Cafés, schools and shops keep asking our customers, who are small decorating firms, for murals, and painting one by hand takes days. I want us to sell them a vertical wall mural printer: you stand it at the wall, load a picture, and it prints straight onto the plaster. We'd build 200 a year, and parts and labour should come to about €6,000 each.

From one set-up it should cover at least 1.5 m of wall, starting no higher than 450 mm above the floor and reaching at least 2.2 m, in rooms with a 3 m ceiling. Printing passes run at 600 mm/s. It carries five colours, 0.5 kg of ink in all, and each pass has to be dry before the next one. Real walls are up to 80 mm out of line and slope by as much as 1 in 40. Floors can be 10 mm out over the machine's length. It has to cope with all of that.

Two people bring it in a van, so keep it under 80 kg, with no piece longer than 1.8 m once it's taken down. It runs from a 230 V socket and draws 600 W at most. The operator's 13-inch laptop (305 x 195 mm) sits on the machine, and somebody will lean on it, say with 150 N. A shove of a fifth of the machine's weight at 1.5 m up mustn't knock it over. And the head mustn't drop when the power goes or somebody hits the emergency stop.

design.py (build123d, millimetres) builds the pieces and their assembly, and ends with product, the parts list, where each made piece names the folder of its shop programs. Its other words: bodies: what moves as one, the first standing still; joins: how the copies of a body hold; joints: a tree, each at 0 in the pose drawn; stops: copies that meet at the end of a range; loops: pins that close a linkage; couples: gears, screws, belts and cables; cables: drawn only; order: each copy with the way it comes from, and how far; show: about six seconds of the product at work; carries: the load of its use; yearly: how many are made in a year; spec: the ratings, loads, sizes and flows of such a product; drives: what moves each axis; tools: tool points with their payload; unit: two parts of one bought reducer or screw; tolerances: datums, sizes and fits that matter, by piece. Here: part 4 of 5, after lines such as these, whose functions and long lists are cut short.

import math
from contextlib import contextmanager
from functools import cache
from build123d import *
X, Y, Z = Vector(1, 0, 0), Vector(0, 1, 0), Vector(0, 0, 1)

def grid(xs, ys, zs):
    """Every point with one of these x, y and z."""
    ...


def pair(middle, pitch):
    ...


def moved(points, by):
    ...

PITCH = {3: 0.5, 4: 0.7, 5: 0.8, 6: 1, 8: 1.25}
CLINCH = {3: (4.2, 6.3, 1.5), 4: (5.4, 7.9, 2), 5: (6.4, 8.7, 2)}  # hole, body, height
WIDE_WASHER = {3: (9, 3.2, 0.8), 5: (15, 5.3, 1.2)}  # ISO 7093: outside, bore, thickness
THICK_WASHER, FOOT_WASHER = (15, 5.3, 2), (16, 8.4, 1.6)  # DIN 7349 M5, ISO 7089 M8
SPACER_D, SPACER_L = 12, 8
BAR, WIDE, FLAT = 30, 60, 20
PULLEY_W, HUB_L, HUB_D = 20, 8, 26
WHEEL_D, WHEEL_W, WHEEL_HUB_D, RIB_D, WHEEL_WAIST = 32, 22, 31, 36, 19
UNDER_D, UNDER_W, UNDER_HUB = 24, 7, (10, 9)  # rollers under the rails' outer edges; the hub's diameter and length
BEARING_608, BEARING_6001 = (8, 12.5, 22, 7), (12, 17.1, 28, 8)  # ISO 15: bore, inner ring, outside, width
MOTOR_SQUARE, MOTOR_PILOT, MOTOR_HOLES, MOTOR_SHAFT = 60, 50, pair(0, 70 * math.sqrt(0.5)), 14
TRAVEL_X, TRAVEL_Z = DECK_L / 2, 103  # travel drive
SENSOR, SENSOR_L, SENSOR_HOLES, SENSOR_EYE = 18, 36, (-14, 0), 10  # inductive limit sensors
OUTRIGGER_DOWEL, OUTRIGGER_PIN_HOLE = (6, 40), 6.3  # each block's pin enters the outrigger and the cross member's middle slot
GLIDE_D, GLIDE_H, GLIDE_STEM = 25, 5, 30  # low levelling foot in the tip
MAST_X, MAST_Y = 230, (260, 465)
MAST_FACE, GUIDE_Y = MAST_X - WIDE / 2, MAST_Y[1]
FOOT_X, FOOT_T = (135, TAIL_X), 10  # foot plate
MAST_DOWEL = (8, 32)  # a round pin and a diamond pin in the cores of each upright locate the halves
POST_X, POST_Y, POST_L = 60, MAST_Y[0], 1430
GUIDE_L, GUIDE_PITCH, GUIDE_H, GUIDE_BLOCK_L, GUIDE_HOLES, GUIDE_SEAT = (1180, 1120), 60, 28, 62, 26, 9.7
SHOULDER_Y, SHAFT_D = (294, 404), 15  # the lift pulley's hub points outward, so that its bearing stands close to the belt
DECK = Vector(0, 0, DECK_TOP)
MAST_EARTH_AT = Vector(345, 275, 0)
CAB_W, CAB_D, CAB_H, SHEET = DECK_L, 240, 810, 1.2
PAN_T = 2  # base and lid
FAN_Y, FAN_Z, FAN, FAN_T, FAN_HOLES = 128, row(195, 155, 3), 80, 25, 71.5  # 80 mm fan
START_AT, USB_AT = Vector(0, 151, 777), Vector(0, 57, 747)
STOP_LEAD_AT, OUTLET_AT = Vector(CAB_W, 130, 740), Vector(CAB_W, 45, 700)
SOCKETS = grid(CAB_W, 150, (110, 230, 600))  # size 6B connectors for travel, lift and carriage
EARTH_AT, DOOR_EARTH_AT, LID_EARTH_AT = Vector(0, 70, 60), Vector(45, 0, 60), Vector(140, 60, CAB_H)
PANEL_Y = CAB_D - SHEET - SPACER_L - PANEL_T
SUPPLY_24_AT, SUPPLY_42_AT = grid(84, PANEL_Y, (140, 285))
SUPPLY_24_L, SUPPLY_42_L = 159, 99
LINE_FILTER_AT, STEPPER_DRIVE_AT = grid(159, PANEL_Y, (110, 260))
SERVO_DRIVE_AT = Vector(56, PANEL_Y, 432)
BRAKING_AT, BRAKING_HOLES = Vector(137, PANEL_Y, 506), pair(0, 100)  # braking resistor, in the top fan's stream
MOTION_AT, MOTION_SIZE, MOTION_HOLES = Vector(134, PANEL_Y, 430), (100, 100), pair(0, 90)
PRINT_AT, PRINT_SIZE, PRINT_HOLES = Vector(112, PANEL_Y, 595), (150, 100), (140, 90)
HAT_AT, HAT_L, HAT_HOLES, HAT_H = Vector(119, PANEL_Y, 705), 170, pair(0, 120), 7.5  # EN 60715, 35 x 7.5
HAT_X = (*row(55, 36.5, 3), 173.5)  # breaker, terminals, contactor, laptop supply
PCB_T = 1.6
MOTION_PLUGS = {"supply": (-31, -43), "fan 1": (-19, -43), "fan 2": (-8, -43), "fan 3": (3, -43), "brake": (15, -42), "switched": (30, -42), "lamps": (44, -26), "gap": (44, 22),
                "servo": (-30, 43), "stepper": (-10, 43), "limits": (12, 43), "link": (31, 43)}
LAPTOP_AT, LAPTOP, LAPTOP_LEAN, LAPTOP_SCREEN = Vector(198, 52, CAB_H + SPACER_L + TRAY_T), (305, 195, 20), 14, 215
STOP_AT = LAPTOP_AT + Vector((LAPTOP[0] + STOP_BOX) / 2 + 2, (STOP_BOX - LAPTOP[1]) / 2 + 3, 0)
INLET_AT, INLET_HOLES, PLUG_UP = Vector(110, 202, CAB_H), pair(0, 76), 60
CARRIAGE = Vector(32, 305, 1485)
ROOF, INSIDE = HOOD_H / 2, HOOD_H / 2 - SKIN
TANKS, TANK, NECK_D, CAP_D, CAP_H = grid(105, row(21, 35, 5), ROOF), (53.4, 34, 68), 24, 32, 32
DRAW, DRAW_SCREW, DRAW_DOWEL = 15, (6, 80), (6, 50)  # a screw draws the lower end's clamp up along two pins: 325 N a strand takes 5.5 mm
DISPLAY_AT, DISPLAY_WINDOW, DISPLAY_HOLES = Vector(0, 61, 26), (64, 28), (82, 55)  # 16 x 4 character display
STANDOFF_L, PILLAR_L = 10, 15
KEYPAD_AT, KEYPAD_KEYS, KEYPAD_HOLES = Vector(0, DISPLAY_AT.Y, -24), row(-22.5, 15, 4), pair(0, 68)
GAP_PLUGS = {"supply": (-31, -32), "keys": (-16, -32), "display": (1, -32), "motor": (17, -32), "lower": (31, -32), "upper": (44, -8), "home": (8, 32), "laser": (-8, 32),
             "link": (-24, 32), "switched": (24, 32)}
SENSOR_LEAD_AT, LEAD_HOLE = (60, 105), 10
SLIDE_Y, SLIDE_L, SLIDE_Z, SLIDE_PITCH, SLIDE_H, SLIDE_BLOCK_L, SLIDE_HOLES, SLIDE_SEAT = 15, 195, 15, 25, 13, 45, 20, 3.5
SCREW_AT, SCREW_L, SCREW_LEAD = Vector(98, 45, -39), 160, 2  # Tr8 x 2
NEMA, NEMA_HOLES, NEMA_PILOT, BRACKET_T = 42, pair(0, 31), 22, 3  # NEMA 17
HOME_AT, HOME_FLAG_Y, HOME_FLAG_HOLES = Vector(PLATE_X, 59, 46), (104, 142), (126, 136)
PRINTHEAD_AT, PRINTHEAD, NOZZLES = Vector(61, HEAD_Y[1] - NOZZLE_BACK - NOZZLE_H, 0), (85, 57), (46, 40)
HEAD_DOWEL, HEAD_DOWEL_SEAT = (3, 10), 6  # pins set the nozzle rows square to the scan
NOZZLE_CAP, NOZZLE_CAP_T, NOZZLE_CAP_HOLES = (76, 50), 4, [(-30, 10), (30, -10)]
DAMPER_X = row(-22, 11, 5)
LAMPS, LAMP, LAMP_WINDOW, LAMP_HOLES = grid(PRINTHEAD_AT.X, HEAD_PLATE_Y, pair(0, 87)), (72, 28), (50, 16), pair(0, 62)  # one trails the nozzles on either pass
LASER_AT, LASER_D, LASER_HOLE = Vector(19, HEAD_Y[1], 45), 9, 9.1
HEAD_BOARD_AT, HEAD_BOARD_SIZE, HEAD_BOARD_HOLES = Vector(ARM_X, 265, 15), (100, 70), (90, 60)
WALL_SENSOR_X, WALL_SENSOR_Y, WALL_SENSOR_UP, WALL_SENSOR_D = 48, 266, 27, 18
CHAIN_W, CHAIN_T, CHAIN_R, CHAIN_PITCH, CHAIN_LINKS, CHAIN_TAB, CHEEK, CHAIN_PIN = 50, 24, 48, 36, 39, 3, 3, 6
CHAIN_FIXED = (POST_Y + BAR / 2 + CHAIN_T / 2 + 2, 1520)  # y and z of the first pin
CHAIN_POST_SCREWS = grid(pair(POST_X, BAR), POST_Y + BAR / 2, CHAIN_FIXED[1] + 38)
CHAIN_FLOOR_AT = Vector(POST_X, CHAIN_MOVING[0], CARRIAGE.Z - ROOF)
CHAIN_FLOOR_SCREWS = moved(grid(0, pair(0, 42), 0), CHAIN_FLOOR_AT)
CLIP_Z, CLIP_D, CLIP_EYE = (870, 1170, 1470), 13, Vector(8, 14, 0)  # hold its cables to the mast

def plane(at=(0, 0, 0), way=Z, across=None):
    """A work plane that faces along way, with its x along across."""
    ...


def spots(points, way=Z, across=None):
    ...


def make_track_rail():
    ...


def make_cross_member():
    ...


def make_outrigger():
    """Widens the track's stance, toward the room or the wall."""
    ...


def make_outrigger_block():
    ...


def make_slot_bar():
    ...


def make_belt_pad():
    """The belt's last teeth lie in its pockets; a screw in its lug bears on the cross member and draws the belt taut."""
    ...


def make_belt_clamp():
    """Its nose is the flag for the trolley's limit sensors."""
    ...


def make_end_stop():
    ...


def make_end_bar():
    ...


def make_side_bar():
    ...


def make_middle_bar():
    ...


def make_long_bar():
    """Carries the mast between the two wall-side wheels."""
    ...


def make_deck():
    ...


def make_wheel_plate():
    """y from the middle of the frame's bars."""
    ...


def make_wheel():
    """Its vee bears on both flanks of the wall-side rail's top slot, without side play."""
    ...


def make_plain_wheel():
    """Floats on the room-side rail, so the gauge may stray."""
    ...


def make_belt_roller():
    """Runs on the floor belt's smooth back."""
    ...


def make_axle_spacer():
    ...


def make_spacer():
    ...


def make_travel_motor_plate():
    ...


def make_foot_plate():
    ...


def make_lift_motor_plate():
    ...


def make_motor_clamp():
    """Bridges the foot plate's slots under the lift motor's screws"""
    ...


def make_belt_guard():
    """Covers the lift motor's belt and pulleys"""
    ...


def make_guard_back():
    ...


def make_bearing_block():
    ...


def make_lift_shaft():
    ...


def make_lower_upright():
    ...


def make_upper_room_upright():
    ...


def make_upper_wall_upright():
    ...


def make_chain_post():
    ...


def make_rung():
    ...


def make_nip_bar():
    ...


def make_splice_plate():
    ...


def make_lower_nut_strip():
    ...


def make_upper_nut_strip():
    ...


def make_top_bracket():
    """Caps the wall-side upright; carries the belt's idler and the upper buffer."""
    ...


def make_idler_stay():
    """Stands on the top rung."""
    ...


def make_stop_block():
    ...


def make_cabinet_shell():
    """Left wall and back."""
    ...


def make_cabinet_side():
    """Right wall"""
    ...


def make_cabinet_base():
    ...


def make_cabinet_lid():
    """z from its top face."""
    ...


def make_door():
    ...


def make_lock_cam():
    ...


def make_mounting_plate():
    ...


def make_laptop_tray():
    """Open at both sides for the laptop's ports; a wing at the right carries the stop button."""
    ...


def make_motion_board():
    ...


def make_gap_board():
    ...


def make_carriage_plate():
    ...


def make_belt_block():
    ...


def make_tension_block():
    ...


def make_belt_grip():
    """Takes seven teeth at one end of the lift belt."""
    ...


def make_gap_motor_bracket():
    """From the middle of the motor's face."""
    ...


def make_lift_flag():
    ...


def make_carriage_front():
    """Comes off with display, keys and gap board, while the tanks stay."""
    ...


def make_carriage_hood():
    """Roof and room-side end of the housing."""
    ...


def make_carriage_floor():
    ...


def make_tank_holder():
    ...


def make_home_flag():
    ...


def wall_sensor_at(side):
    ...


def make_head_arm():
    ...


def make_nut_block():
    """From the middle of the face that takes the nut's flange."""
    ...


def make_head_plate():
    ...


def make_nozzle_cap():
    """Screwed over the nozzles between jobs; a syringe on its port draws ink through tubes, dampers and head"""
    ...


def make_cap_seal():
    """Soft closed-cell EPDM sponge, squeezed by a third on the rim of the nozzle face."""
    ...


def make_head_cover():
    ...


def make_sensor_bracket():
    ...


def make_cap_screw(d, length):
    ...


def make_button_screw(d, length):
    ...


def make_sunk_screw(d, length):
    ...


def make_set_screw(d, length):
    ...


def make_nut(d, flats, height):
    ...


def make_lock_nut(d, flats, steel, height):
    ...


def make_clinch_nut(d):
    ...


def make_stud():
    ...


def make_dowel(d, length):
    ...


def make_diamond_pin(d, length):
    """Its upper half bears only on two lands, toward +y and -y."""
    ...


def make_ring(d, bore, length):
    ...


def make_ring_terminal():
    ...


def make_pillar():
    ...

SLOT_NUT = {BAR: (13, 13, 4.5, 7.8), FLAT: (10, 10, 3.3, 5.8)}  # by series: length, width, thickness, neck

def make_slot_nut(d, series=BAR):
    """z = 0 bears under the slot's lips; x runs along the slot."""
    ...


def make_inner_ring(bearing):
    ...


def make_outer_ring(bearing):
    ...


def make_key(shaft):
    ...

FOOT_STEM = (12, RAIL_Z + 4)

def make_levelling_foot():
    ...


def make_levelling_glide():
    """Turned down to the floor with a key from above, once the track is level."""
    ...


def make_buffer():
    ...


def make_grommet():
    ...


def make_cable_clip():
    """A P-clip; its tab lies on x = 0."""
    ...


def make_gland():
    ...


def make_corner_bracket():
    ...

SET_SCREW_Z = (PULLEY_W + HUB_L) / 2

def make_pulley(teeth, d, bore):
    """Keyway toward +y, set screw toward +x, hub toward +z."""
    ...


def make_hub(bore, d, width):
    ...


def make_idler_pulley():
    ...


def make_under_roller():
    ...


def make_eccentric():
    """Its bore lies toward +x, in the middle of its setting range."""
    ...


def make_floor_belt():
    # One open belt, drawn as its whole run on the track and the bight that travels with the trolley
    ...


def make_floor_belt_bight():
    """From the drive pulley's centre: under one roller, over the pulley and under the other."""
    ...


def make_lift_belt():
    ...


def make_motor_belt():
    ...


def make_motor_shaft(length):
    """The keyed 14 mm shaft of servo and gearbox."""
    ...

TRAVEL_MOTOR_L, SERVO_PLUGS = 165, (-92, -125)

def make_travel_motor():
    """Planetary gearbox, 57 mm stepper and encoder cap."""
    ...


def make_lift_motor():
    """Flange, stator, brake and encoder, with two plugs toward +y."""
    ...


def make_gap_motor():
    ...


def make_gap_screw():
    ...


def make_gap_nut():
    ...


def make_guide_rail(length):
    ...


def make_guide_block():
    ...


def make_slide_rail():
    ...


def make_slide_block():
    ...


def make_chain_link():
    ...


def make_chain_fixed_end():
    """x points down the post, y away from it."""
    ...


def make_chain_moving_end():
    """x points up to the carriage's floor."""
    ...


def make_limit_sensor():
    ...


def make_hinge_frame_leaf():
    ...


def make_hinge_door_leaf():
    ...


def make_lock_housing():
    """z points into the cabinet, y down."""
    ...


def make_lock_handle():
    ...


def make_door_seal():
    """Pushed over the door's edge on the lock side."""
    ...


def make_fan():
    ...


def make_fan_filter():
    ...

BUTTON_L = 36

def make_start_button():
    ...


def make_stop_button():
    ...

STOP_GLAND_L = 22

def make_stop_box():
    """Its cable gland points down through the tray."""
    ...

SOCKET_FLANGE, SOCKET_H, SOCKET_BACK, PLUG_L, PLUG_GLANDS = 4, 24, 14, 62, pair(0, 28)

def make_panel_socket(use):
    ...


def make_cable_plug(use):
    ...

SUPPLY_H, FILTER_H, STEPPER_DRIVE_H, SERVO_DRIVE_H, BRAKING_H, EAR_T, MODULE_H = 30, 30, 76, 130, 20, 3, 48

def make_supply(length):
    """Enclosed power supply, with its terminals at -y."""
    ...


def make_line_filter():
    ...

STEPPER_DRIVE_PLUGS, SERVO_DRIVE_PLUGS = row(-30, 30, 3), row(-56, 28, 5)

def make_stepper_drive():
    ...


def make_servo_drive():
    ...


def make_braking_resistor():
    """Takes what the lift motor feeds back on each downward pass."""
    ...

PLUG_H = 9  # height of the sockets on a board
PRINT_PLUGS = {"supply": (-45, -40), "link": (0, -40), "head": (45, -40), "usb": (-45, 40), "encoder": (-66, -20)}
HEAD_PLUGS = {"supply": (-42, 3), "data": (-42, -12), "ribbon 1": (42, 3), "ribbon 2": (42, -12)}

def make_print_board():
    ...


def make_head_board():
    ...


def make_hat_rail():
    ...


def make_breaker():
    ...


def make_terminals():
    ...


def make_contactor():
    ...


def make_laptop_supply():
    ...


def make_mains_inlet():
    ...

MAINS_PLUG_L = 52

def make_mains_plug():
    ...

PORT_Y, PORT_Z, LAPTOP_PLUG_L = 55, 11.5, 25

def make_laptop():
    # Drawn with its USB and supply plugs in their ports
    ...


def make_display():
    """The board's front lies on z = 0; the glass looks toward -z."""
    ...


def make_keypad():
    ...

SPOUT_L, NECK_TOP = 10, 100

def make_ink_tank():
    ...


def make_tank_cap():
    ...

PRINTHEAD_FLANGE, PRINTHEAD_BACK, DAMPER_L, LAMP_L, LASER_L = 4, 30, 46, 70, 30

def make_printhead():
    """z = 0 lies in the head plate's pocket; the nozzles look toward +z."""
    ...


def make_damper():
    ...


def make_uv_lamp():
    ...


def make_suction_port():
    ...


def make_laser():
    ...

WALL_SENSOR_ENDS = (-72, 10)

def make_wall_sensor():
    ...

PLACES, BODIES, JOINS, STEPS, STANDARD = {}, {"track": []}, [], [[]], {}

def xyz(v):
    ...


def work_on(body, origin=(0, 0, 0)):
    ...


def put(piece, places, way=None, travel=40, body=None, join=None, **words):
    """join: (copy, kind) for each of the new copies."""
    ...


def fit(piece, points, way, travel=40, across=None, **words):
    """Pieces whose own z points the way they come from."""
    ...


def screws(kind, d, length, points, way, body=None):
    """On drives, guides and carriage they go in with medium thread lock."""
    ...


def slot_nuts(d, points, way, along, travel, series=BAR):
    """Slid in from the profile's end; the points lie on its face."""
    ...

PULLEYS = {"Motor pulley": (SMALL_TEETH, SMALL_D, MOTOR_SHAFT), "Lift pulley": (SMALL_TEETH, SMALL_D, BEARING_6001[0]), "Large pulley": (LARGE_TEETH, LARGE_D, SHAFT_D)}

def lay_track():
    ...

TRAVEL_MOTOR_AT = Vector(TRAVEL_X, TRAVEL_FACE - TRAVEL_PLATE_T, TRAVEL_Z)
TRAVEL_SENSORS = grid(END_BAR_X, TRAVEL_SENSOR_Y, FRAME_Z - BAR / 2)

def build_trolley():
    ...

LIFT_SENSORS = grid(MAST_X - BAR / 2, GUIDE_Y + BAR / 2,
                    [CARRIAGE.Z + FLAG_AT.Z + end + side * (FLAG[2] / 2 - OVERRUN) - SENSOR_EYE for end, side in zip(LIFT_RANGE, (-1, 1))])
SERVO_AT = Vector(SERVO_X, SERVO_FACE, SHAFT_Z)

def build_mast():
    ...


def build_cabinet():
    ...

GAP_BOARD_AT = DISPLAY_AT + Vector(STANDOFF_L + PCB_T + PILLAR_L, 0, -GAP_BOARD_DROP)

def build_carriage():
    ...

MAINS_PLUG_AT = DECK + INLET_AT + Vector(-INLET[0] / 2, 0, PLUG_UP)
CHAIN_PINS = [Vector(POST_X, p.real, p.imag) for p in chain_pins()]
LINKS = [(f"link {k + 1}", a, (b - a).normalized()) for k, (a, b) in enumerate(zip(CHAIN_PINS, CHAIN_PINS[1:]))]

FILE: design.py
def connect():
    work_on("trolley")
    slot_nuts(5, CHAIN_POST_SCREWS, Y, Z, 40)
    put("Chain fixed end", spots(CHAIN_PINS[:1], X, -Z), -X, 70)
    screws("Button", 5, 10, moved(CHAIN_POST_SCREWS, Y * CHAIN_TAB), Y)
    for body, at, along in LINKS:  # each link's cheeks are spread over the pins of the one before
        put("Chain link", spots([at], X, along), body=body, in_place="opened")
    put("Chain moving end", spots(CHAIN_PINS[-1:], X, Z), body="carriage", in_place="opened")
    screws("Button", 4, 8, moved(CHAIN_FLOOR_SCREWS, Z * -CHAIN_TAB), -Z, "carriage")
    fit("Mains plug", [MAINS_PLUG_AT], -X, join=("Mains inlet-1", "press"))  # held by its sprung contacts, and pulled by hand
    fit("Laptop", [DECK + LAPTOP_AT], Z, join=("Laptop tray-1", "rests"))


lay_track()
build_trolley()
build_mast()
build_cabinet()
build_carriage()
connect()


# ---------------------------------------------------------------- cables and tubes

CABLES = []
MAINS, LOW, SIGNAL, EARTH = "black rubber", "#b02018 plastic", "grey plastic", "#7fb020 plastic"
TWIN = (LOW, MAINS)


def run(d, *legs):
    """Legs are (body, origin, corners); each corner becomes a bend."""
    way = [(body, Vector(p) + origin) for body, origin, corners in legs for p in corners]
    sides = [b - a for (_, a), (_, b) in zip(way, way[1:])]
    room = [side.length * (0.9 if k in (0, len(sides) - 1) else 0.48) for k, side in enumerate(sides)]
    sides = [side.normalized() for side in sides]
    through = [(*way[0], sides[0])]
    for k, (body, corner) in enumerate(way[1:-1]):
        reach = min(room[k], room[k + 1], 4 * d if sides[k].dot(sides[k + 1]) < 0.5 else 60)
        through += [(body, corner - sides[k] * reach, sides[k]), (body, corner + sides[k + 1] * reach, sides[k + 1])]
    return through + [(*way[-1], sides[-1])]


def cable(d, finish, through):
    CABLES.append({"d": d, "finish": finish, "through": [[body, xyz(at), xyz(way)] for body, at, way in through]})


def lead(d, finish, *legs):
    """A sheathed cable, or the red and black wires of a twin lead side by side."""
    through = run(d, *legs)
    for colour, side in ((LOW, 0.4), (MAINS, -0.4)) if finish == TWIN else ((finish, 0),):
        cable(d, colour, [(body, at + (X + Y + Z) * (side * d), way) for body, at, way in through])


def on(body, *corners):
    return body, {"carriage": CARRIAGE, "head": CARRIAGE, "track": Vector()}.get(body, DECK), corners


def front(at, u, v, height, stub=28):
    """A terminal on the mounting plate's gear, and the point to which its wire stands out."""
    return [at + Vector(u, -height, v), at + Vector(u, -height - stub, v)]


def wire(d, finish, a, b):
    """From terminal to terminal; long wires join the loom down the right-hand side."""
    loom = 186 + 5 * (len(CABLES) % 4)
    corners = [Vector(loom, p.Y, p.Z) for p in (a[-1], b[-1]) if loom - p.X > 7 * d] if abs(a[-1].Z - b[-1].Z) > 70 else []
    lead(d, finish, on("trolley", *a, *corners, *b[::-1]))


def wire_cabinet():
    breaker, terminals, contactor, laptop = (lambda u, v, at=at, stub=42: front(at, u, 31 * v, MODULE_H, stub) for at in grid(HAT_X, PANEL_Y, HAT_AT.Z))
    supply = lambda u: front(SUPPLY_24_AT, u, 7 - SUPPLY_24_L / 2, SUPPLY_H - 8, 82 - u / 2)
    head_supply = lambda u: front(SUPPLY_42_AT, u, 7 - SUPPLY_42_L / 2, SUPPLY_H - 8, 76 - u / 4)
    line_filter = lambda v: front(LINE_FILTER_AT, 0, 22 * v, FILTER_H, 62)
    stepper = lambda k: front(STEPPER_DRIVE_AT, 0, STEPPER_DRIVE_PLUGS[k], STEPPER_DRIVE_H)
    servo = lambda k: front(SERVO_DRIVE_AT, 0, SERVO_DRIVE_PLUGS[k], SERVO_DRIVE_H)
    motion = lambda plug, stub=78: front(MOTION_AT, *MOTION_PLUGS[plug], SPACER_L + PCB_T, stub)
    printer = lambda plug: front(PRINT_AT, *PRINT_PLUGS[plug], SPACER_L + PCB_T + PLUG_H, 70)
    socket = lambda k, z: [SOCKETS[k] + Vector(x, 0, z) for x in (-SOCKET_BACK, -SOCKET_BACK - 26)]
    stop = lambda y: [STOP_LEAD_AT + Vector(x, y, 0) for x in (-20, -56)]
    start = lambda y: [START_AT + Vector(x, y, 0) for x in (BUTTON_L, BUTTON_L + 30)]
    earth, door_earth = EARTH_AT + Vector(SHEET + 2.5, 0, 20), DOOR_EARTH_AT + Vector(0, SHEET + 2.5, 20)
    for a, b in (([INLET_AT - Z * 6, INLET_AT - Z * 36, (110, 110, 774)], breaker(0, 1, stub=70)), (breaker(0, -1), line_filter(-1)), (line_filter(1), terminals(-9, -1)),
                 (terminals(0, -1), supply(-26)), (terminals(9, -1), head_supply(-24)), (terminals(-3, 1, stub=55), laptop(0, 1, stub=55)),
                 (terminals(-15, 1), contactor(-8, 1)), (contactor(-12, -1), servo(4))):
        wire(5.5, MAINS, [Vector(p) for p in a], b)
    wire(3, EARTH, terminals(15, -1), [earth, earth + Z * 25])
    wire(3, EARTH, terminals(15, 1), [LID_EARTH_AT + Vector(0, y, -PAN_T - 2.5) for y in (20, 50)])
    lead(3, EARTH, on("trolley", earth, earth + Z * 60, (60, 60, 140)), on("door", door_earth + Z * 60, door_earth))
    for a, b in ((supply(4), contactor(2, 1)), (contactor(-4, -1), stepper(0)), (contactor(4, -1), motion("switched")), (contactor(12, -1), socket(2, -10)), (motion("lamps"), socket(2, 15)),
                 (supply(10), motion("supply")), (supply(16), printer("supply")), (supply(22), socket(2, -15)), (head_supply(16), socket(2, -5))):
        wire(2.4, TWIN, a, b)
    for finish, a, b in ((LOW, supply(28), stop(-1.2)), (LOW, stop(1.2), start(-4)), (LOW, start(4), contactor(14, 1)), (LOW, stop(1.2), contactor(-14, 1)),
                         (MAINS, contactor(8, 1), supply(-4))):
        wire(2.4, finish, a, b)
    for a, b in ((motion("servo", 148), servo(2)), (motion("stepper"), stepper(2)), (motion("link"), printer("link")), (motion("limits"), socket(0, 12)),
                 (servo(0), socket(1, 14)), (servo(3), printer("encoder")), (printer("head"), socket(2, 5)), (motion("gap"), socket(2, -20))):
        wire(4, SIGNAL, a, b)
    wire(5.5, MAINS, stepper(1), socket(0, -12))
    wire(5.5, MAINS, servo(1), socket(1, -14))
    wire(2, TWIN, motion("brake"), socket(1, 0))
    for k, at in enumerate(grid(SHEET + FAN_T, FAN_Y - 36, [z - 25 for z in FAN_Z])):
        wire(1.6, TWIN, motion(f"fan {k + 1}"), [at, at + X * 70])
    lead(5, MAINS, on("trolley", STOP_AT - Z * STOP_GLAND_L, (STOP_AT.X, STOP_AT.Y, 775), STOP_LEAD_AT + X * 60, STOP_LEAD_AT - X * 20))
    left, right = (LAPTOP_AT + Vector(side * (LAPTOP[0] / 2 + LAPTOP_PLUG_L), PORT_Y, PORT_Z) for side in (-1, 1))
    usb, outlet = printer("usb")[0], laptop(0, -1)[0]
    lead(4, "#5a2410 plastic", on("trolley", usb, (usb.X, USB_AT.Y, usb.Z), (usb.X, USB_AT.Y, USB_AT.Z), USB_AT - X * 42, (-22, 30, 600), (-18, -12, 400), (-18, 25, 305),
                                  (-18, 140, 280), (-18, 200, 380), (-14, 215, 700), (-14, 170, left.Z), (-14, left.Y, left.Z), left))
    lead(4, MAINS, on("trolley", outlet, (outlet.X, OUTLET_AT.Y, outlet.Z), OUTLET_AT - X * 30, OUTLET_AT + X * 45, (330, 60, 720), (405, right.Y, 780), right + X * 30, right))
    plug = MAINS_PLUG_AT - DECK - X * MAINS_PLUG_L
    lead(7, "#e0cc70 plastic", on("trolley", plug, plug - X * 55, (-16, 236, 700), (-16, 246, 210), (-192, 100, -6)), on("track", (-509, -123, 3.5), (-960, -116, 3.5)))
    wire(5.5, MAINS, front(BRAKING_AT, -25, 0, BRAKING_H, 138), moved(servo(4), Z * -8))


def wire_mast():
    """Heights from the deck's top."""
    gland = lambda k, side, out: [SOCKETS[k] + Vector(SOCKET_H + PLUG_L + x, 0, PLUG_GLANDS[side]) for x in (0, out)]
    tail = TRAVEL_MOTOR_AT - DECK - Y * TRAVEL_MOTOR_L
    lead(7, MAINS, on("trolley", *gland(0, 0, 34), (350, 150, -54), (TRAVEL_X, 150, -54), tail - Y * 30, tail))
    for k, at in enumerate(moved(TRAVEL_SENSORS, Vector(0, -SENSOR_L / 2, -SENSOR / 2) - DECK)):
        lead(3.5, MAINS, on("trolley", *gland(0, 1, 46), (362, 200 + 8 * k, -58), (at.X, 200 + 8 * k, -58), at - Y * 100, at))
    low, high = moved(LIFT_SENSORS, Vector(0, SENSOR / 2, -SENSOR_L / 2) - DECK)
    groove, z, turn = MAST_X + WIDE / 2 - 5, low.Z - 22, high.Z - 25
    lead(3.5, MAINS, on("trolley", *gland(0, 1, 24), (340, 215, 124), (340, 215, z), (288, 215, z), (288, low.Y, z), (low.X, low.Y, z), low))
    lead(3.5, MAINS, on("trolley", *gland(0, 1, 18), (334, 209, 124), (334, 209, z), (282, 209, z), (282, GUIDE_Y, z), *grid(groove, GUIDE_Y, (z, turn)),
                        (282, GUIDE_Y, turn), (282, high.Y, turn), (high.X, high.Y, turn), high))
    lug, start = MAST_EARTH_AT + Vector(0, -20, FOOT_T + 2.5), gland(1, 0, 58)
    lead(3, EARTH, on("trolley", *start, (start[1].X, 225, 100), lug - Y * 30, lug))
    for side, back in enumerate(SERVO_PLUGS):
        at, start = SERVO_AT - DECK + Vector(0, -back, 42), gland(1, side, 40)
        lead(7, MAINS, on("trolley", *start, (at.X, at.Y, start[0].Z), at))

def wire_carriage():
    board = lambda plug, out=20: [GAP_BOARD_AT + Vector(PCB_T + x, *GAP_PLUGS[plug]) for x in (0, out)]
    head = lambda plug, out=30: [plane(HEAD_BOARD_AT, -X).from_local_coords((*HEAD_PLUGS[plug], SPACER_L + PCB_T + PLUG_H + x)) for x in (0, out)]
    # What crosses to the head lies in a half circle of 7.5 diameters or more, which rolls with its stroke along a straight lower leg.
    def loop(across, z, back, *ends):
        x, middle, low = POST_X - CARRIAGE.X + across, 250, -42
        r = (z - low) / 2
        side = r * math.tan(math.pi / 8)
        bow = [(x, middle + u, low + r + v) for u, v in ((side, -r), (r, -side), (r, side), (side, r))]
        return [on("carriage", (x, 150, low)), on("head", *bow, (x, back, z), *ends)]

    power, (data, _) = head("supply"), head("data")
    fork, back = Vector(POST_X - CARRIAGE.X - 14, 310, 52), 202
    to_board = lambda plug, *corners: [on("carriage", *corners, *board(plug, 36)[::-1])]
    # Through the chain: the gap board's link and its two 24 V rails, head supply, print data, lamps.
    # All six are continuous-flex chain cables with a PUR sheath, rated for a moving bend radius of 7.5 diameters
    for d, side, across, in_clip, ends in ((3.5, 1, 13, (4, 2), to_board("link", (41, 37, -39))), (3.5, 0, 9.5, (4, -2), to_board("switched")),
                                           (3.5, 0, 6, (1.5, 0), to_board("supply", *grid((34, 64), 30, -39))),
                                           (6, 0, 1, (-3.5, 0), loop(1, 53, back - 7, (29, back - 7, power[0].Z), *power[::-1])),
                                           (4, 1, -4, (0, -4), loop(-4, data.Z, back, (58, back, data.Z), data - X * 14, data)),
                                           (4, 1, -11, (0, 4), loop(-14, 22, back, (fork.X, back, fork.Z), fork))):
        x, start, top = POST_X + across, SOCKETS[2] + Vector(SOCKET_H + PLUG_L, 0, PLUG_GLANDS[side]), POST_L + 22
        climb, mouth = Vector(MAST_X + WIDE / 2, MAST_Y[0]) + CLIP_EYE + Vector(in_clip), CHAIN_FLOOR_AT - CARRIAGE + X * across
        cable(d, "#b09878 plastic", run(d, on("trolley", start, start + X * 34, (350, climb.Y, start.Z), climb + Z * (start.Z + 40), climb + Z * 1395, (climb.X + 2, 224, 1445 - 0.6 * across),
                                              (160, 228, 1428 - 0.6 * across), (x + 20, 236, top), (x, CHAIN_FIXED[0] + 1, top), (x, CHAIN_FIXED[0] + 1, top - 65)))
              + [(body, at + along * (CHAIN_PITCH / 2) + X * across, along) for body, at, along in LINKS]
              + run(d, on("carriage", mouth - Z * 6, mouth + Z * 26), *ends))
    tie = Vector(POST_X + 45, 233.5, POST_L + 14)  # a cable tie gathers them beside the post; its tail hangs down
    lead(2.5, MAINS, on("trolley", *(tie + Vector(0, 8 * u, 9 * v) for u, v in ((-1, -1), (1, -1), (1, 1), (-1, 1))), tie + Vector(12, -10, -50), tie + Vector(14, -10, -145)))
    for plug, side in (("upper", 1), ("lower", -1)):
        tail, (x, y) = wall_sensor_at(side) + Vector(0, WALL_SENSOR_ENDS[0], side * WALL_SENSOR_UP), SENSOR_LEAD_AT
        z, back = side * (ROOF + 16), x - 30 * side
        lead(3.5, MAINS, on("carriage", *board(plug, 32), *grid(x, y, (-45, z)[side > 0:]), (x, y - 45, z), (back, y - 45, z), (back, y + 10, z)), on("head", tail - Y * 25, tail))
    lead(5, SIGNAL, on("carriage", *board("motor", 24), (50, 14, SCREW_AT.Z), (SCREW_AT.X - NEMA / 2 - 6, 14, SCREW_AT.Z)))
    home = HOME_AT + Vector(-SENSOR / 2, -SENSOR_L / 2, 0)
    lead(3, MAINS, on("carriage", *board("home", 38), (66, 12, home.Z), (home.X, 12, home.Z), home))
    lead(2, SIGNAL, on("carriage", *board("display", 16), (44, 76, -24), (15, 76, -24), (15, 76, DISPLAY_AT.Z - 27)))
    lead(2, SIGNAL, on("carriage", *board("keys", 16), KEYPAD_AT + X * 44, KEYPAD_AT + X * (STANDOFF_L + PCB_T + 6)))
    lead(1.4, TWIN, on("carriage", *board("laser", 24), (70, 140, LASER_AT.Z)),
         on("head", *grid((70, 50), 230, LASER_AT.Z), *grid((50, LASER_AT.X), 175, LASER_AT.Z), LASER_AT - Y * LASER_L))
    for at in moved(LAMPS, Vector(LAMP_HOLES[0], -LAMP_L, 0)):
        lead(2, TWIN, on("head", fork, fork + Y * 10, at - Y * 12, at))
    for plug, z in (("ribbon 1", -12), ("ribbon 2", 16)):
        at, out = head(plug, 7)
        lead(1, "white plastic", on("head", at, out, out + Y * 14, (106, 326, at.Z), (106, 385, z), (PRINTHEAD_AT.X + 30, 385, z)))
    # Each ink tube is folded forward, back and forward again; the fold pays out twice its overlap, 90 mm.
    top, bottom, (rear, fore) = 38, -44, (205, 250)
    for k, (tank, across, ink) in enumerate(zip(TANKS, DAMPER_X, ("#101010", "#1030c0", "#d01850", "#f0d810", "#f4f4f4"))):
        damper = PRINTHEAD_AT + Vector(across, -PRINTHEAD_BACK - DAMPER_L, 0)
        x, beside = damper.X, damper.X + 5.5
        fold = [("carriage", (beside, fore + (top - bottom) / 2, (top + bottom) / 2), -Z), ("head", (beside, fore, bottom), -Y), ("head", (x, rear, bottom), -Y),
                ("head", (x, rear + bottom / 2, bottom / 2), Z), ("head", (x, rear, 0), Y), ("head", damper, Y)]
        cable(4, f"{ink} plastic", run(4, on("carriage", tank - Z * SPOUT_L, (tank.X, tank.Y, top), (beside, 160 + 10 * k, top), (beside, fore, top)))
              + [(body, CARRIAGE + Vector(at), way) for body, at, way in fold])


wire_cabinet()
wire_mast()
wire_carriage()

if __name__ == "__main__":
    assembly = Compound(children=[
        *[at * make_cross_member() for at in PLACES["Cross member"]],  # Cross member
        *[at * make_outrigger_block() for at in PLACES["Outrigger block"]],  # Outrigger block
        *[at * make_outrigger() for at in PLACES["Outrigger"]],  # Outrigger
        *[at * make_levelling_glide() for at in PLACES["Levelling glide"]],  # Levelling glide
        *[at * make_track_rail() for at in PLACES["Track rail"]],  # Track rail
        *[at * make_slot_bar() for at in PLACES["Slot bar"]],  # Slot bar
        *[at * make_levelling_foot() for at in PLACES["Levelling foot"]],  # Levelling foot
        *[at * make_end_stop() for at in PLACES["End stop"]],  # End stop
        *[at * make_buffer() for at in PLACES["Buffer"]],  # Buffer
        *[at * make_belt_pad() for at in PLACES["Belt pad"]],  # Belt pad
        *[at * make_deck() for at in PLACES["Deck"]],  # Deck
        *[at * make_side_bar() for at in PLACES["Side bar"]],  # Side bar
        *[at * make_end_bar() for at in PLACES["End bar"]],  # End bar
        *[at * make_middle_bar() for at in PLACES["Middle bar"]],  # Middle bar
        *[at * make_long_bar() for at in PLACES["Long bar"]],  # Long bar
        *[at * make_wheel_plate() for at in PLACES["Wheel plate"]],  # Wheel plate
        *[at * make_axle_spacer() for at in PLACES["Axle spacer"]],  # Axle spacer
        *[at * make_plain_wheel() for at in PLACES["Plain wheel"]],  # Plain wheel
        *[at * make_inner_ring(BEARING_608) for at in PLACES["Bearing 608 inner ring"]],  # Bearing 608 inner ring
        *[at * make_outer_ring(BEARING_608) for at in PLACES["Bearing 608 outer ring"]],  # Bearing 608 outer ring
        *[at * make_wheel() for at in PLACES["Wheel"]],  # Wheel
        *[at * make_limit_sensor() for at in PLACES["Limit sensor"]],  # Limit sensor
        *[at * make_travel_motor_plate() for at in PLACES["Travel motor plate"]],  # Travel motor plate
        *[at * make_travel_motor() for at in PLACES["Travel motor"]],  # Travel motor
        *[at * make_motor_shaft(35) for at in PLACES["Travel motor shaft"]],  # Travel motor shaft
        *[at * make_pulley(*PULLEYS["Motor pulley"]) for at in PLACES["Motor pulley"]],  # Motor pulley
        *[at * make_belt_roller() for at in PLACES["Belt roller"]],  # Belt roller
        *[at * make_chain_post() for at in PLACES["Chain post"]],  # Chain post
        *[at * make_corner_bracket() for at in PLACES["Corner bracket"]],  # Corner bracket
        *[at * make_eccentric() for at in PLACES["Eccentric"]],  # Eccentric
        *[at * make_under_roller() for at in PLACES["Under roller"]],  # Under roller
        *[at * make_hub(5, *UNDER_HUB) for at in PLACES["Under roller hub"]],  # Under roller hub
        *[at * make_floor_belt() for at in PLACES["Floor belt"]],  # Floor belt
        *[at * make_floor_belt_bight() for at in PLACES["Floor belt bight"]],  # Floor belt bight
        *[at * make_belt_clamp() for at in PLACES["Belt clamp"]],  # Belt clamp
        *[at * make_foot_plate() for at in PLACES["Foot plate"]],  # Foot plate
        *[at * make_lift_shaft() for at in PLACES["Lift shaft"]],  # Lift shaft
        *[at * make_key(SHAFT_D) for at in PLACES["Key 5"]],  # Key 5
        *[at * make_pulley(*PULLEYS["Large pulley"]) for at in PLACES["Large pulley"]],  # Large pulley
        *[at * make_inner_ring(BEARING_6001) for at in PLACES["Bearing 6001 inner ring"]],  # Bearing 6001 inner ring
        *[at * make_outer_ring(BEARING_6001) for at in PLACES["Bearing 6001 outer ring"]],  # Bearing 6001 outer ring
        *[at * make_bearing_block() for at in PLACES["Bearing block"]],  # Bearing block
        *[at * make_key(BEARING_6001[0]) for at in PLACES["Key 4"]],  # Key 4
        *[at * make_pulley(*PULLEYS["Lift pulley"]) for at in PLACES["Lift pulley"]],  # Lift pulley
        *[at * make_motor_belt() for at in PLACES["Motor belt"]],  # Motor belt
        *[at * make_stop_block() for at in PLACES["Stop block"]],  # Stop block
        *[at * make_rung() for at in PLACES["Rung"]],  # Rung
        *[at * make_lower_upright() for at in PLACES["Lower upright"]],  # Lower upright
        *[at * make_nip_bar() for at in PLACES["Nip bar"]],  # Nip bar
        *[at * make_lower_nut_strip() for at in PLACES["Lower nut strip"]],  # Lower nut strip
        *[at * make_guide_rail(GUIDE_L[0]) for at in PLACES["Lower guide rail"]],  # Lower guide rail
        *[at * make_guide_block() for at in PLACES["Guide block"]],  # Guide block
        *[at * make_cable_clip() for at in PLACES["Cable clip"]],  # Cable clip
        *[at * make_ring_terminal() for at in PLACES["Ring terminal"]],  # Ring terminal
        *[at * make_lift_motor_plate() for at in PLACES["Lift motor plate"]],  # Lift motor plate
        *[at * make_lift_motor() for at in PLACES["Lift motor"]],  # Lift motor
        *[at * make_motor_shaft(30) for at in PLACES["Lift motor rotor"]],  # Lift motor rotor
        *[at * make_motor_clamp() for at in PLACES["Motor clamp"]],  # Motor clamp
        *[at * make_belt_guard() for at in PLACES["Belt guard"]],  # Belt guard
        *[at * make_guard_back() for at in PLACES["Guard back"]],  # Guard back
        *[at * make_upper_room_upright() for at in PLACES["Upper room upright"]],  # Upper room upright
        *[at * make_upper_wall_upright() for at in PLACES["Upper wall upright"]],  # Upper wall upright
        *[at * make_upper_nut_strip() for at in PLACES["Upper nut strip"]],  # Upper nut strip
        *[at * make_guide_rail(GUIDE_L[1]) for at in PLACES["Upper guide rail"]],  # Upper guide rail
        *[at * make_top_bracket() for at in PLACES["Top bracket"]],  # Top bracket
        *[at * make_idler_stay() for at in PLACES["Idler stay"]],  # Idler stay
        *[at * make_idler_pulley() for at in PLACES["Idler pulley"]],  # Idler pulley
        *[at * make_hub(8, SPACER_D, WHEEL_W) for at in PLACES["Idler hub"]],  # Idler hub
        *[at * make_splice_plate() for at in PLACES["Splice plate"]],  # Splice plate
        *[at * make_lift_belt() for at in PLACES["Lift belt"]],  # Lift belt
        *[at * make_cabinet_shell() for at in PLACES["Cabinet shell"]],  # Cabinet shell
        *[at * make_stud() for at in PLACES["Stud"]],  # Stud
        *[at * make_cabinet_side() for at in PLACES["Cabinet side"]],  # Cabinet side
        *[at * make_cabinet_base() for at in PLACES["Cabinet base"]],  # Cabinet base
        *[at * make_fan() for at in PLACES["Fan"]],  # Fan
        *[at * make_fan_filter() for at in PLACES["Fan filter"]],  # Fan filter
        *[at * make_spacer() for at in PLACES["Spacer"]],  # Spacer
        *[at * make_mounting_plate() for at in PLACES["Mounting plate"]],  # Mounting plate
        *[at * make_supply(SUPPLY_24_L) for at in PLACES["Supply 24 V"]],  # Supply 24 V
        *[at * make_supply(SUPPLY_42_L) for at in PLACES["Supply 42 V"]],  # Supply 42 V
        *[at * make_line_filter() for at in PLACES["Line filter"]],  # Line filter
        *[at * make_stepper_drive() for at in PLACES["Stepper drive"]],  # Stepper drive
        *[at * make_servo_drive() for at in PLACES["Servo drive"]],  # Servo drive
        *[at * make_braking_resistor() for at in PLACES["Braking resistor"]],  # Braking resistor
        *[at * make_hat_rail() for at in PLACES["Hat rail"]],  # Hat rail
        *[at * make_breaker() for at in PLACES["Breaker"]],  # Breaker
        *[at * make_terminals() for at in PLACES["Terminals"]],  # Terminals
        *[at * make_contactor() for at in PLACES["Contactor"]],  # Contactor
        *[at * make_laptop_supply() for at in PLACES["Laptop supply"]],  # Laptop supply
        *[at * make_ring(6, 3.2, SPACER_L) for at in PLACES["Board spacer"]],  # Board spacer
        *[at * make_motion_board() for at in PLACES["Motion board"]],  # Motion board
        *[at * make_print_board() for at in PLACES["Print board"]],  # Print board
        *[at * make_start_button() for at in PLACES["Start button"]],  # Start button
        *[at * make_nut(22, 27, 5) for at in PLACES["Button nut"]],  # Button nut
        *[at * make_stop_button() for at in PLACES["Stop button"]],  # Stop button
        *[at * make_stop_box() for at in PLACES["Stop box"]],  # Stop box
        *[at * make_gland() for at in PLACES["Gland"]],  # Gland
        *[at * make_nut(12, 18, 6) for at in PLACES["Gland nut"]],  # Gland nut
        *[at * make_panel_socket("Travel") for at in PLACES["Travel socket"]],  # Travel socket
        *[at * make_panel_socket("Lift") for at in PLACES["Lift socket"]],  # Lift socket
        *[at * make_panel_socket("Carriage") for at in PLACES["Carriage socket"]],  # Carriage socket
        *[at * make_cable_plug("Travel") for at in PLACES["Travel plug"]],  # Travel plug
        *[at * make_cable_plug("Lift") for at in PLACES["Lift plug"]],  # Lift plug
        *[at * make_cable_plug("Carriage") for at in PLACES["Carriage plug"]],  # Carriage plug
        *[at * make_door() for at in PLACES["Door"]],  # Door
        *[at * make_door_seal() for at in PLACES["Door seal"]],  # Door seal
        *[at * make_lock_housing() for at in PLACES["Lock housing"]],  # Lock housing
        *[at * make_lock_handle() for at in PLACES["Lock handle"]],  # Lock handle
        *[at * make_lock_cam() for at in PLACES["Lock cam"]],  # Lock cam
        *[at * make_hinge_frame_leaf() for at in PLACES["Hinge frame leaf"]],  # Hinge frame leaf
        *[at * make_hinge_door_leaf() for at in PLACES["Hinge door leaf"]],  # Hinge door leaf
        *[at * make_cabinet_lid() for at in PLACES["Cabinet lid"]],  # Cabinet lid
        *[at * make_mains_inlet() for at in PLACES["Mains inlet"]],  # Mains inlet
        *[at * make_laptop_tray() for at in PLACES["Laptop tray"]],  # Laptop tray
        *[at * make_carriage_plate() for at in PLACES["Carriage plate"]],  # Carriage plate
        *[at * make_belt_block() for at in PLACES["Belt block"]],  # Belt block
        *[at * make_tension_block() for at in PLACES["Tension block"]],  # Tension block
        *[at * make_slide_rail() for at in PLACES["Slide rail"]],  # Slide rail
        *[at * make_slide_block() for at in PLACES["Slide block"]],  # Slide block
        *[at * make_gap_motor_bracket() for at in PLACES["Gap motor bracket"]],  # Gap motor bracket
        *[at * make_gap_motor() for at in PLACES["Gap motor"]],  # Gap motor
        *[at * make_gap_screw() for at in PLACES["Gap screw"]],  # Gap screw
        *[at * make_gap_nut() for at in PLACES["Gap nut"]],  # Gap nut
        *[at * make_belt_grip() for at in PLACES["Belt grip"]],  # Belt grip
        *[at * make_lift_flag() for at in PLACES["Lift flag"]],  # Lift flag
        *[at * make_head_arm() for at in PLACES["Head arm"]],  # Head arm
        *[at * make_nut_block() for at in PLACES["Nut block"]],  # Nut block
        *[at * make_head_plate() for at in PLACES["Head plate"]],  # Head plate
        *[at * make_printhead() for at in PLACES["Printhead"]],  # Printhead
        *[at * make_damper() for at in PLACES["Damper"]],  # Damper
        *[at * make_uv_lamp() for at in PLACES["UV lamp"]],  # UV lamp
        *[at * make_laser() for at in PLACES["Laser"]],  # Laser
        *[at * make_home_flag() for at in PLACES["Home flag"]],  # Home flag
        *[at * make_head_board() for at in PLACES["Head board"]],  # Head board
        *[at * make_nozzle_cap() for at in PLACES["Nozzle cap"]],  # Nozzle cap
        *[at * make_cap_seal() for at in PLACES["Cap seal"]],  # Cap seal
        *[at * make_suction_port() for at in PLACES["Suction port"]],  # Suction port
        *[at * make_head_cover() for at in PLACES["Head cover"]],  # Head cover
        *[at * make_sensor_bracket() for at in PLACES["Sensor bracket"]],  # Sensor bracket
        *[at * make_nut(WALL_SENSOR_D, 24, 4) for at in PLACES["Sensor nut"]],  # Sensor nut
        *[at * make_wall_sensor() for at in PLACES["Wall sensor"]],  # Wall sensor
        *[at * make_carriage_floor() for at in PLACES["Carriage floor"]],  # Carriage floor
        *[at * make_grommet() for at in PLACES["Grommet"]],  # Grommet
        *[at * make_carriage_hood() for at in PLACES["Carriage hood"]],  # Carriage hood
        *[at * make_carriage_front() for at in PLACES["Carriage front"]],  # Carriage front
        *[at * make_ring(CLINCH[3][0], 3, STANDOFF_L) for at in PLACES["Standoff"]],  # Standoff
        *[at * make_keypad() for at in PLACES["Keypad"]],  # Keypad
        *[at * make_display() for at in PLACES["Display"]],  # Display
        *[at * make_pillar() for at in PLACES["Pillar"]],  # Pillar
        *[at * make_gap_board() for at in PLACES["Gap board"]],  # Gap board
        *[at * make_ink_tank() for at in PLACES["Ink tank"]],  # Ink tank
        *[at * make_tank_holder() for at in PLACES["Tank holder"]],  # Tank holder
        *[at * make_tank_cap() for at in PLACES["Tank cap"]],  # Tank cap
        *[at * make_chain_fixed_end() for at in PLACES["Chain fixed end"]],  # Chain fixed end
        *[at * make_chain_link() for at in PLACES["Chain link"]],  # Chain link
        *[at * make_chain_moving_end() for at in PLACES["Chain moving end"]],  # Chain moving end
        *[at * make_mains_plug() for at in PLACES["Mains plug"]],  # Mains plug
        *[at * make_laptop() for at in PLACES["Laptop"]],  # Laptop
        *[at * make_cap_screw(5, 35) for at in PLACES["Cap screw M5x35"]],  # Cap screw M5x35
        *[at * make_set_screw(5, 8) for at in PLACES["Set screw M5x8"]],  # Set screw M5x8
        *[at * make_slot_nut(8) for at in PLACES["Slot nut 30 M8"]],  # Slot nut 30 M8
        *[at * make_ring(*FOOT_WASHER) for at in PLACES["Washer M8"]],  # Washer M8
        *[at * make_nut(8, 13, 4) for at in PLACES["Thin nut M8"]],  # Thin nut M8
        *[at * make_slot_nut(5) for at in PLACES["Slot nut 30 M5"]],  # Slot nut 30 M5
        *[at * make_slot_nut(6) for at in PLACES["Slot nut 30 M6"]],  # Slot nut 30 M6
        *[at * make_slot_nut(5, FLAT) for at in PLACES["Slot nut 20 M5"]],  # Slot nut 20 M5
        *[at * make_cap_screw(5, 30) for at in PLACES["Cap screw M5x30"]],  # Cap screw M5x30
        *[at * make_cap_screw(4, 20) for at in PLACES["Cap screw M4x20"]],  # Cap screw M4x20
        *[at * make_slot_nut(3) for at in PLACES["Slot nut 30 M3"]],  # Slot nut 30 M3
        *[at * make_button_screw(8, 25) for at in PLACES["Button screw M8x25"]],  # Button screw M8x25
        *[at * make_button_screw(5, 14) for at in PLACES["Button screw M5x14"]],  # Button screw M5x14
        *[at * make_button_screw(8, 55) for at in PLACES["Button screw M8x55"]],  # Button screw M8x55
        *[at * make_lock_nut(8, 13, 6.8, 9.2) for at in PLACES["Lock nut"]],  # Lock nut
        *[at * make_cap_screw(3, 16) for at in PLACES["Cap screw M3x16"]],  # Cap screw M3x16
        *[at * make_sunk_screw(5, 16) for at in PLACES["Sunk screw M5x16"]],  # Sunk screw M5x16
        *[at * make_cap_screw(5, 20) for at in PLACES["Cap screw M5x20"]],  # Cap screw M5x20
        *[at * make_set_screw(4, 6) for at in PLACES["Set screw M4x6"]],  # Set screw M4x6
        *[at * make_button_screw(8, 60) for at in PLACES["Button screw M8x60"]],  # Button screw M8x60
        *[at * make_sunk_screw(5, 20) for at in PLACES["Sunk screw M5x20"]],  # Sunk screw M5x20
        *[at * make_cap_screw(8, 25) for at in PLACES["Cap screw M8x25"]],  # Cap screw M8x25
        *[at * make_cap_screw(5, 12) for at in PLACES["Cap screw M5x12"]],  # Cap screw M5x12
        *[at * make_button_screw(8, 14) for at in PLACES["Button screw M8x14"]],  # Button screw M8x14
        *[at * make_button_screw(5, 30) for at in PLACES["Button screw M5x30"]],  # Button screw M5x30
        *[at * make_ring(*THICK_WASHER) for at in PLACES["Thick washer M5"]],  # Thick washer M5
        *[at * make_lock_nut(5, 8, 4.7, 6.2) for at in PLACES["Lock nut M5"]],  # Lock nut M5
        *[at * make_sunk_screw(5, 50) for at in PLACES["Sunk screw M5x50"]],  # Sunk screw M5x50
        *[at * make_cap_screw(5, 25) for at in PLACES["Cap screw M5x25"]],  # Cap screw M5x25
        *[at * make_sunk_screw(8, 30) for at in PLACES["Sunk screw M8x30"]],  # Sunk screw M8x30
        *[at * make_ring(*WIDE_WASHER[5]) for at in PLACES["Wide washer M5"]],  # Wide washer M5
        *[at * make_button_screw(5, 45) for at in PLACES["Button screw M5x45"]],  # Button screw M5x45
        *[at * make_cap_screw(4, 16) for at in PLACES["Cap screw M4x16"]],  # Cap screw M4x16
        *[at * make_button_screw(5, 10) for at in PLACES["Button screw M5x10"]],  # Button screw M5x10
        *[at * make_cap_screw(5, 16) for at in PLACES["Cap screw M5x16"]],  # Cap screw M5x16
        *[at * make_button_screw(3, 8) for at in PLACES["Button screw M3x8"]],  # Button screw M3x8
        *[at * make_cap_screw(6, 20) for at in PLACES["Cap screw M6x20"]],  # Cap screw M6x20
        *[at * make_cap_screw(6, 25) for at in PLACES["Cap screw M6x25"]],  # Cap screw M6x25
        *[at * make_cap_screw(*DRAW_SCREW) for at in PLACES["Cap screw M6x80"]],  # Cap screw M6x80
        *[at * make_dowel(*MAST_DOWEL) for at in PLACES["Dowel 8x32"]],  # Dowel 8x32
        *[at * make_diamond_pin(*MAST_DOWEL) for at in PLACES["Diamond pin"]],  # Diamond pin
        *[at * make_dowel(*OUTRIGGER_DOWEL) for at in PLACES["Dowel 6x40"]],  # Dowel 6x40
        *[at * make_dowel(*DRAW_DOWEL) for at in PLACES["Dowel 6x50"]],  # Dowel 6x50
        *[at * make_dowel(*HEAD_DOWEL) for at in PLACES["Dowel 3x10"]],  # Dowel 3x10
        *[at * make_clinch_nut(4) for at in PLACES["Clinch nut M4"]],  # Clinch nut M4
        *[at * make_clinch_nut(3) for at in PLACES["Clinch nut M3"]],  # Clinch nut M3
        *[at * make_nut(5, 8, 4.7) for at in PLACES["Nut M5"]],  # Nut M5
        *[at * make_button_screw(6, 10) for at in PLACES["Button screw M6x10"]],  # Button screw M6x10
        *[at * make_cap_screw(4, 35) for at in PLACES["Cap screw M4x35"]],  # Cap screw M4x35
        *[at * make_lock_nut(4, 7, 3.2, 5) for at in PLACES["Lock nut M4"]],  # Lock nut M4
        *[at * make_cap_screw(3, 5) for at in PLACES["Cap screw M3x5"]],  # Cap screw M3x5
        *[at * make_button_screw(4, 8) for at in PLACES["Button screw M4x8"]],  # Button screw M4x8
        *[at * make_button_screw(3, 14) for at in PLACES["Button screw M3x14"]],  # Button screw M3x14
        *[at * make_ring(10, 5.3, 1) for at in PLACES["Washer M5"]],  # Washer M5
        *[at * make_button_screw(4, 6) for at in PLACES["Button screw M4x6"]],  # Button screw M4x6
        *[at * make_button_screw(3, 6) for at in PLACES["Button screw M3x6"]],  # Button screw M3x6
        *[at * make_clinch_nut(5) for at in PLACES["Clinch nut M5"]],  # Clinch nut M5
        *[at * make_button_screw(5, 16) for at in PLACES["Button screw M5x16"]],  # Button screw M5x16
        *[at * make_cap_screw(3, 10) for at in PLACES["Cap screw M3x10"]],  # Cap screw M3x10
        *[at * make_button_screw(4, 10) for at in PLACES["Button screw M4x10"]],  # Button screw M4x10
        *[at * make_ring(*WIDE_WASHER[3]) for at in PLACES["Wide washer M3"]],  # Wide washer M3
        *[at * make_cap_screw(3, 8) for at in PLACES["Cap screw M3x8"]],  # Cap screw M3x8
        *[at * make_sunk_screw(4, 12) for at in PLACES["Sunk screw M4x12"]],  # Sunk screw M4x12
        *[at * make_sunk_screw(3, 12) for at in PLACES["Sunk screw M3x12"]],  # Sunk screw M3x12
        *[at * make_sunk_screw(3, 16) for at in PLACES["Sunk screw M3x16"]],  # Sunk screw M3x16
        *[at * make_sunk_screw(4, 16) for at in PLACES["Sunk screw M4x16"]],  # Sunk screw M4x16
        *[at * make_cap_screw(3, 12) for at in PLACES["Cap screw M3x12"]],  # Cap screw M3x12
    ])

PROFILE, PLATE, FOLDED, STEEL, PRESSED, TURNED = "aluminium 6063-T6", "aluminium 6061-T6", "aluminium 5052-H32", "mild steel S235", "steel DC01", "free-cutting steel 11SMnPb30"
YELLOW, OCHRE, BLACK, ZINC, SILVER = "#e8ac08 paint", "#d09410 paint", "black paint", "zinc steel", "aluminium"
MADE = {
    (PROFILE, SILVER): ["Track rail", "Cross member", "End bar", "Middle bar", "Side bar", "Long bar", "Lower upright", "Upper room upright", "Upper wall upright", "Chain post", "Rung", "Nip bar"],
    (PLATE, SILVER): ["Travel motor plate", "Lift motor plate", "Bearing block", "Carriage plate", "Belt block", "Tension block", "Head arm", "Nut block", "Head plate", "End stop", "Stop block"],
    (PLATE, BLACK): ["Deck", "Foot plate"],
    (PLATE, "black anodised"): ["Belt roller", "Nozzle cap", "Outrigger block"],
    ("foam", "black rubber"): ["Cap seal"],
    (STEEL, ZINC): ["Slot bar", "Belt pad", "Belt clamp", "Splice plate", "Lower nut strip", "Upper nut strip", "Lock cam", "Belt grip", "Gap motor bracket",
                    "Lift flag", "Home flag", "Motor clamp"],
    (STEEL, BLACK): ["Wheel plate", "Top bracket", "Idler stay"],
    ("steel C45", BLACK): ["Outrigger"],
    (PRESSED, YELLOW): ["Cabinet shell", "Cabinet side", "Cabinet base", "Cabinet lid", "Door"],
    ("galvanised steel DX51D", ZINC): ["Mounting plate"],
    (FOLDED, OCHRE): ["Carriage front", "Carriage hood", "Carriage floor", "Tank holder"],
    (FOLDED, "#4a3214 paint"): ["Head cover"],
    (FOLDED, BLACK): ["Sensor bracket", "Belt guard", "Guard back", "Laptop tray"],
    (TURNED, ZINC): ["Axle spacer", "Spacer"],
    ("steel C45", "blackened steel"): ["Lift shaft"],
    ("acetal (POM)", "black plastic"): ["Wheel", "Plain wheel"],
    ("FR4", "green plastic"): ["Motion board", "Gap board"],
}


def threads(points, d, length, male=False, pitch=None):
    """Along z from each point."""
    return [{"male": male, "d": d, "pitch": pitch or PITCH[d], "from": xyz(p), "to": xyz(p + Z * length)} for p in points]


def bought(name, finish, grams, tapped_at=None, material=None, **words):
    return {"bought": name, "finish": finish, "grams": grams, **({"threads": tapped_at} if tapped_at else {}), **({"material": material} if material else {}), **words}


def bought_pulley(teeth, d, bore, grams):
    set_screw = {"male": False, "d": 4, "pitch": PITCH[4], "from": [HUB_D / 2, 0, SET_SCREW_Z], "to": [bore / 2, 0, SET_SCREW_Z]}
    return bought(f"timing pulley HTD 5M, {teeth} teeth, 15 wide, bore {bore} with keyway", SILVER, grams, [set_screw], PLATE)


TRAVEL_MOTOR = "closed-loop stepper motor 57 mm 1.2 N m 24 V 3 A with encoder and 10:1 planetary gearbox"
LIFT_MOTOR = "AC servo motor 60 mm 400 W 1.27 N m with 24 V brake and encoder"
GAP_MOTOR = "NEMA 17 stepper motor 0.4 N m 1.2 A with Tr8x2 lead screw and flange nut"
GUIDE = "linear ball guide HGR15, butt-jointed pair of rails with HGH15CA blocks"
SLIDE = "miniature linear ball guide MGN12, rail with MGN12H blocks"
FLOOR_BELT = "open timing belt HTD 5M, 15 wide, steel cords, 2.1 m"
CHAIN = f"cable chain 19 x 38 inside, pitch {CHAIN_PITCH}, bend radius R{CHAIN_R}, with pivoting end brackets and strain relief"
IDLER = "toothed idler pulley HTD 5M, 20 teeth, 15 wide, on two sealed ball bearings, bore 8"
UNDER_ROLLER = "track roller 5 x 24 x 7, acetal tyre on a sealed ball bearing"
STOP_STATION = "emergency stop station, latching 40 mm mushroom button in a box with cable gland, 24 V 3 A, normally closed"
HINGE, LOCK = "cabinet hinge 50 x 34", "quarter-turn cabinet lock with keyed lever handle and detent"
PLASTIC, GREY, RUBBER = "black plastic", "light grey plastic", "black rubber"

BOUGHT = {
    "Lock nut": {"bought": "ISO7040 M8"}, "Lock nut M4": {"bought": "ISO10511 M4"},
    "Lock nut M5": {"bought": "ISO7040 M5"}, "Thin nut M8": {"bought": "ISO4035 M8"}, "Nut M5": {"bought": "ISO4032 M5"},
    "Washer M5": {"bought": "ISO7089 M5"}, "Washer M8": {"bought": "ISO7089 M8"},
    **{f"Clinch nut M{d}": {"bought": f"CLINCH M{d}"} for d in CLINCH},
    "Stud": {"bought": "STUD M5x20"}, "Standoff": {"bought": "STANDOFF M3x10"},
    "Gland": {"bought": "GLAND M12", "finish": "brass"}, "Gland nut": {"bought": "ISO4035 M12x1.5"},
    **{f"Bearing {size} {ring} ring": {"bought": f"BEARING {size}"} for size in ("608", "6001") for ring in ("inner", "outer")},
    **{f"Slot nut {series} M{d}": bought(f"T-slot nut M{d} for {series} series profile", ZINC, grams, threads([Z * 1.2], d, -1.2 - SLOT_NUT[series][2]), STEEL)
       for series, grams, sizes in ((BAR, 6, (3, 5, 6, 8)), (FLAT, 2, (5,))) for d in sizes},
    "Thick washer M5": bought("thick washer M5, DIN 7349", ZINC, 2.5, material=STEEL),
    "Eccentric": bought("eccentric spacer, bore 5, 6 high, throw 0.8", "blackened steel", 3.5, material=TURNED),
    "Under roller": bought(UNDER_ROLLER, PLASTIC, 5), "Under roller hub": bought(UNDER_ROLLER, "steel", 4),
    "Idler pulley": bought(IDLER, "black anodised", 35), "Idler hub": bought(IDLER, "steel", 12),
    "Door seal": bought("edge seal, EPDM sponge, 785 long", RUBBER, 30, material="foam"),
    "Suction port": bought("Luer fitting M5 with stopper", PLASTIC, 1, threads([Z * 0], 5, -NOZZLE_CAP_T, True), "PP"),
    **{f"Wide washer M{d}": bought(f"wide washer M{d}, DIN 9021", ZINC, grams, material=STEEL) for d, grams in ((3, 0.3), (5, 1.5))},
    "Cable clip": bought("P-clip 13 mm", PLASTIC, 2, material="PA6"),
    "Diamond pin": bought("diamond locating pin 8 x 32, hardened and ground, relieved over half its length", "steel", 10, material="bearing steel 100Cr6"),
    "Key 5": bought("parallel key DIN 6885 A 5x5x18", "steel", 3, material="steel C45"),
    "Key 4": bought("parallel key DIN 6885 A 4x4x18", "steel", 2, material="steel C45"),
    "Board spacer": bought("nylon spacer 6 x 3.2 x 8", "white plastic", 0.2, material="PA6"),
    "Pillar": bought("hexagon pillar M3 x 15, male and female", "brass", 3, threads([Z * 0], 3, -6, True) + threads([Z * PILLAR_L], 3, -7), "brass C360"),
    "Ring terminal": bought("earth ring terminal M5, 1.5 mm2", ZINC, 1, material="copper"),
    "Levelling foot": bought("levelling foot 40 mm, M8 steel stem", "blackened steel", 45, threads([Z * FOOT_STEM[0]], 8, FOOT_STEM[1] - FOOT_STEM[0], True)),
    "Levelling glide": bought("low levelling glide 25 mm, M8 x 30 steel stem with hexagon socket", "blackened steel", 25, threads([Z * GLIDE_H], 8, GLIDE_STEM, True)),
    "Buffer": bought("buffer 15 x 15 with M4 stud", RUBBER, 6, threads([Z * 0], 4, -8, True)),
    "Grommet": bought("grommet for a 10 mm hole", RUBBER, 0.5, material="rubber"),
    "Corner bracket": bought("cast corner bracket 40 x 40 for 30 series profile", SILVER, 30, material="aluminium A380"),
    **{name: bought_pulley(*PULLEYS[name], grams) for name, grams in zip(PULLEYS, (35, 38, 360))},
    "Floor belt": bought(FLOOR_BELT, RUBBER, 120, material="TPU"), "Floor belt bight": bought(FLOOR_BELT, RUBBER, 5, material="TPU"),
    "Lift belt": bought("open timing belt HTD 5M, 15 wide, steel cords, 4.93 m", RUBBER, 300, material="TPU"),
    "Motor belt": bought("timing belt HTD 425-5M-15", RUBBER, 25, material="rubber CR"),
    "Travel motor": bought(TRAVEL_MOTOR, BLACK, 1980, threads(grid(MOTOR_HOLES, MOTOR_HOLES, 0), 5, -12)),
    "Travel motor shaft": bought(TRAVEL_MOTOR, "steel", 72),
    "Lift motor": bought(LIFT_MOTOR, BLACK, 1730), "Lift motor rotor": bought(LIFT_MOTOR, "steel", 72),
    "Gap motor": bought(GAP_MOTOR, BLACK, 230, threads(grid(NEMA_HOLES, NEMA_HOLES, 0), 3, -4.5)),
    "Gap screw": bought(GAP_MOTOR, "steel", 100), "Gap nut": bought(GAP_MOTOR, "brass", 12),
    "Lower guide rail": bought(GUIDE, "steel", 1710), "Upper guide rail": bought(GUIDE, "steel", 1620),
    "Guide block": bought(GUIDE, "steel", 180, threads(grid(pair(0, GUIDE_HOLES), pair(0, GUIDE_HOLES), GUIDE_H), 4, -5)),
    "Slide rail": bought(SLIDE, "steel", 127),
    "Slide block": bought(SLIDE, "steel", 54, threads(grid(pair(0, SLIDE_HOLES), pair(0, SLIDE_HOLES), SLIDE_H), 3, -3.5)),
    **{name: bought(CHAIN, PLASTIC, 12, material="PA6-GF30") for name in ("Chain link", "Chain fixed end", "Chain moving end")},
    "Limit sensor": bought("inductive limit sensor 18 x 18 x 36, face on top, 5 mm range, 24 V NPN", PLASTIC, 25),
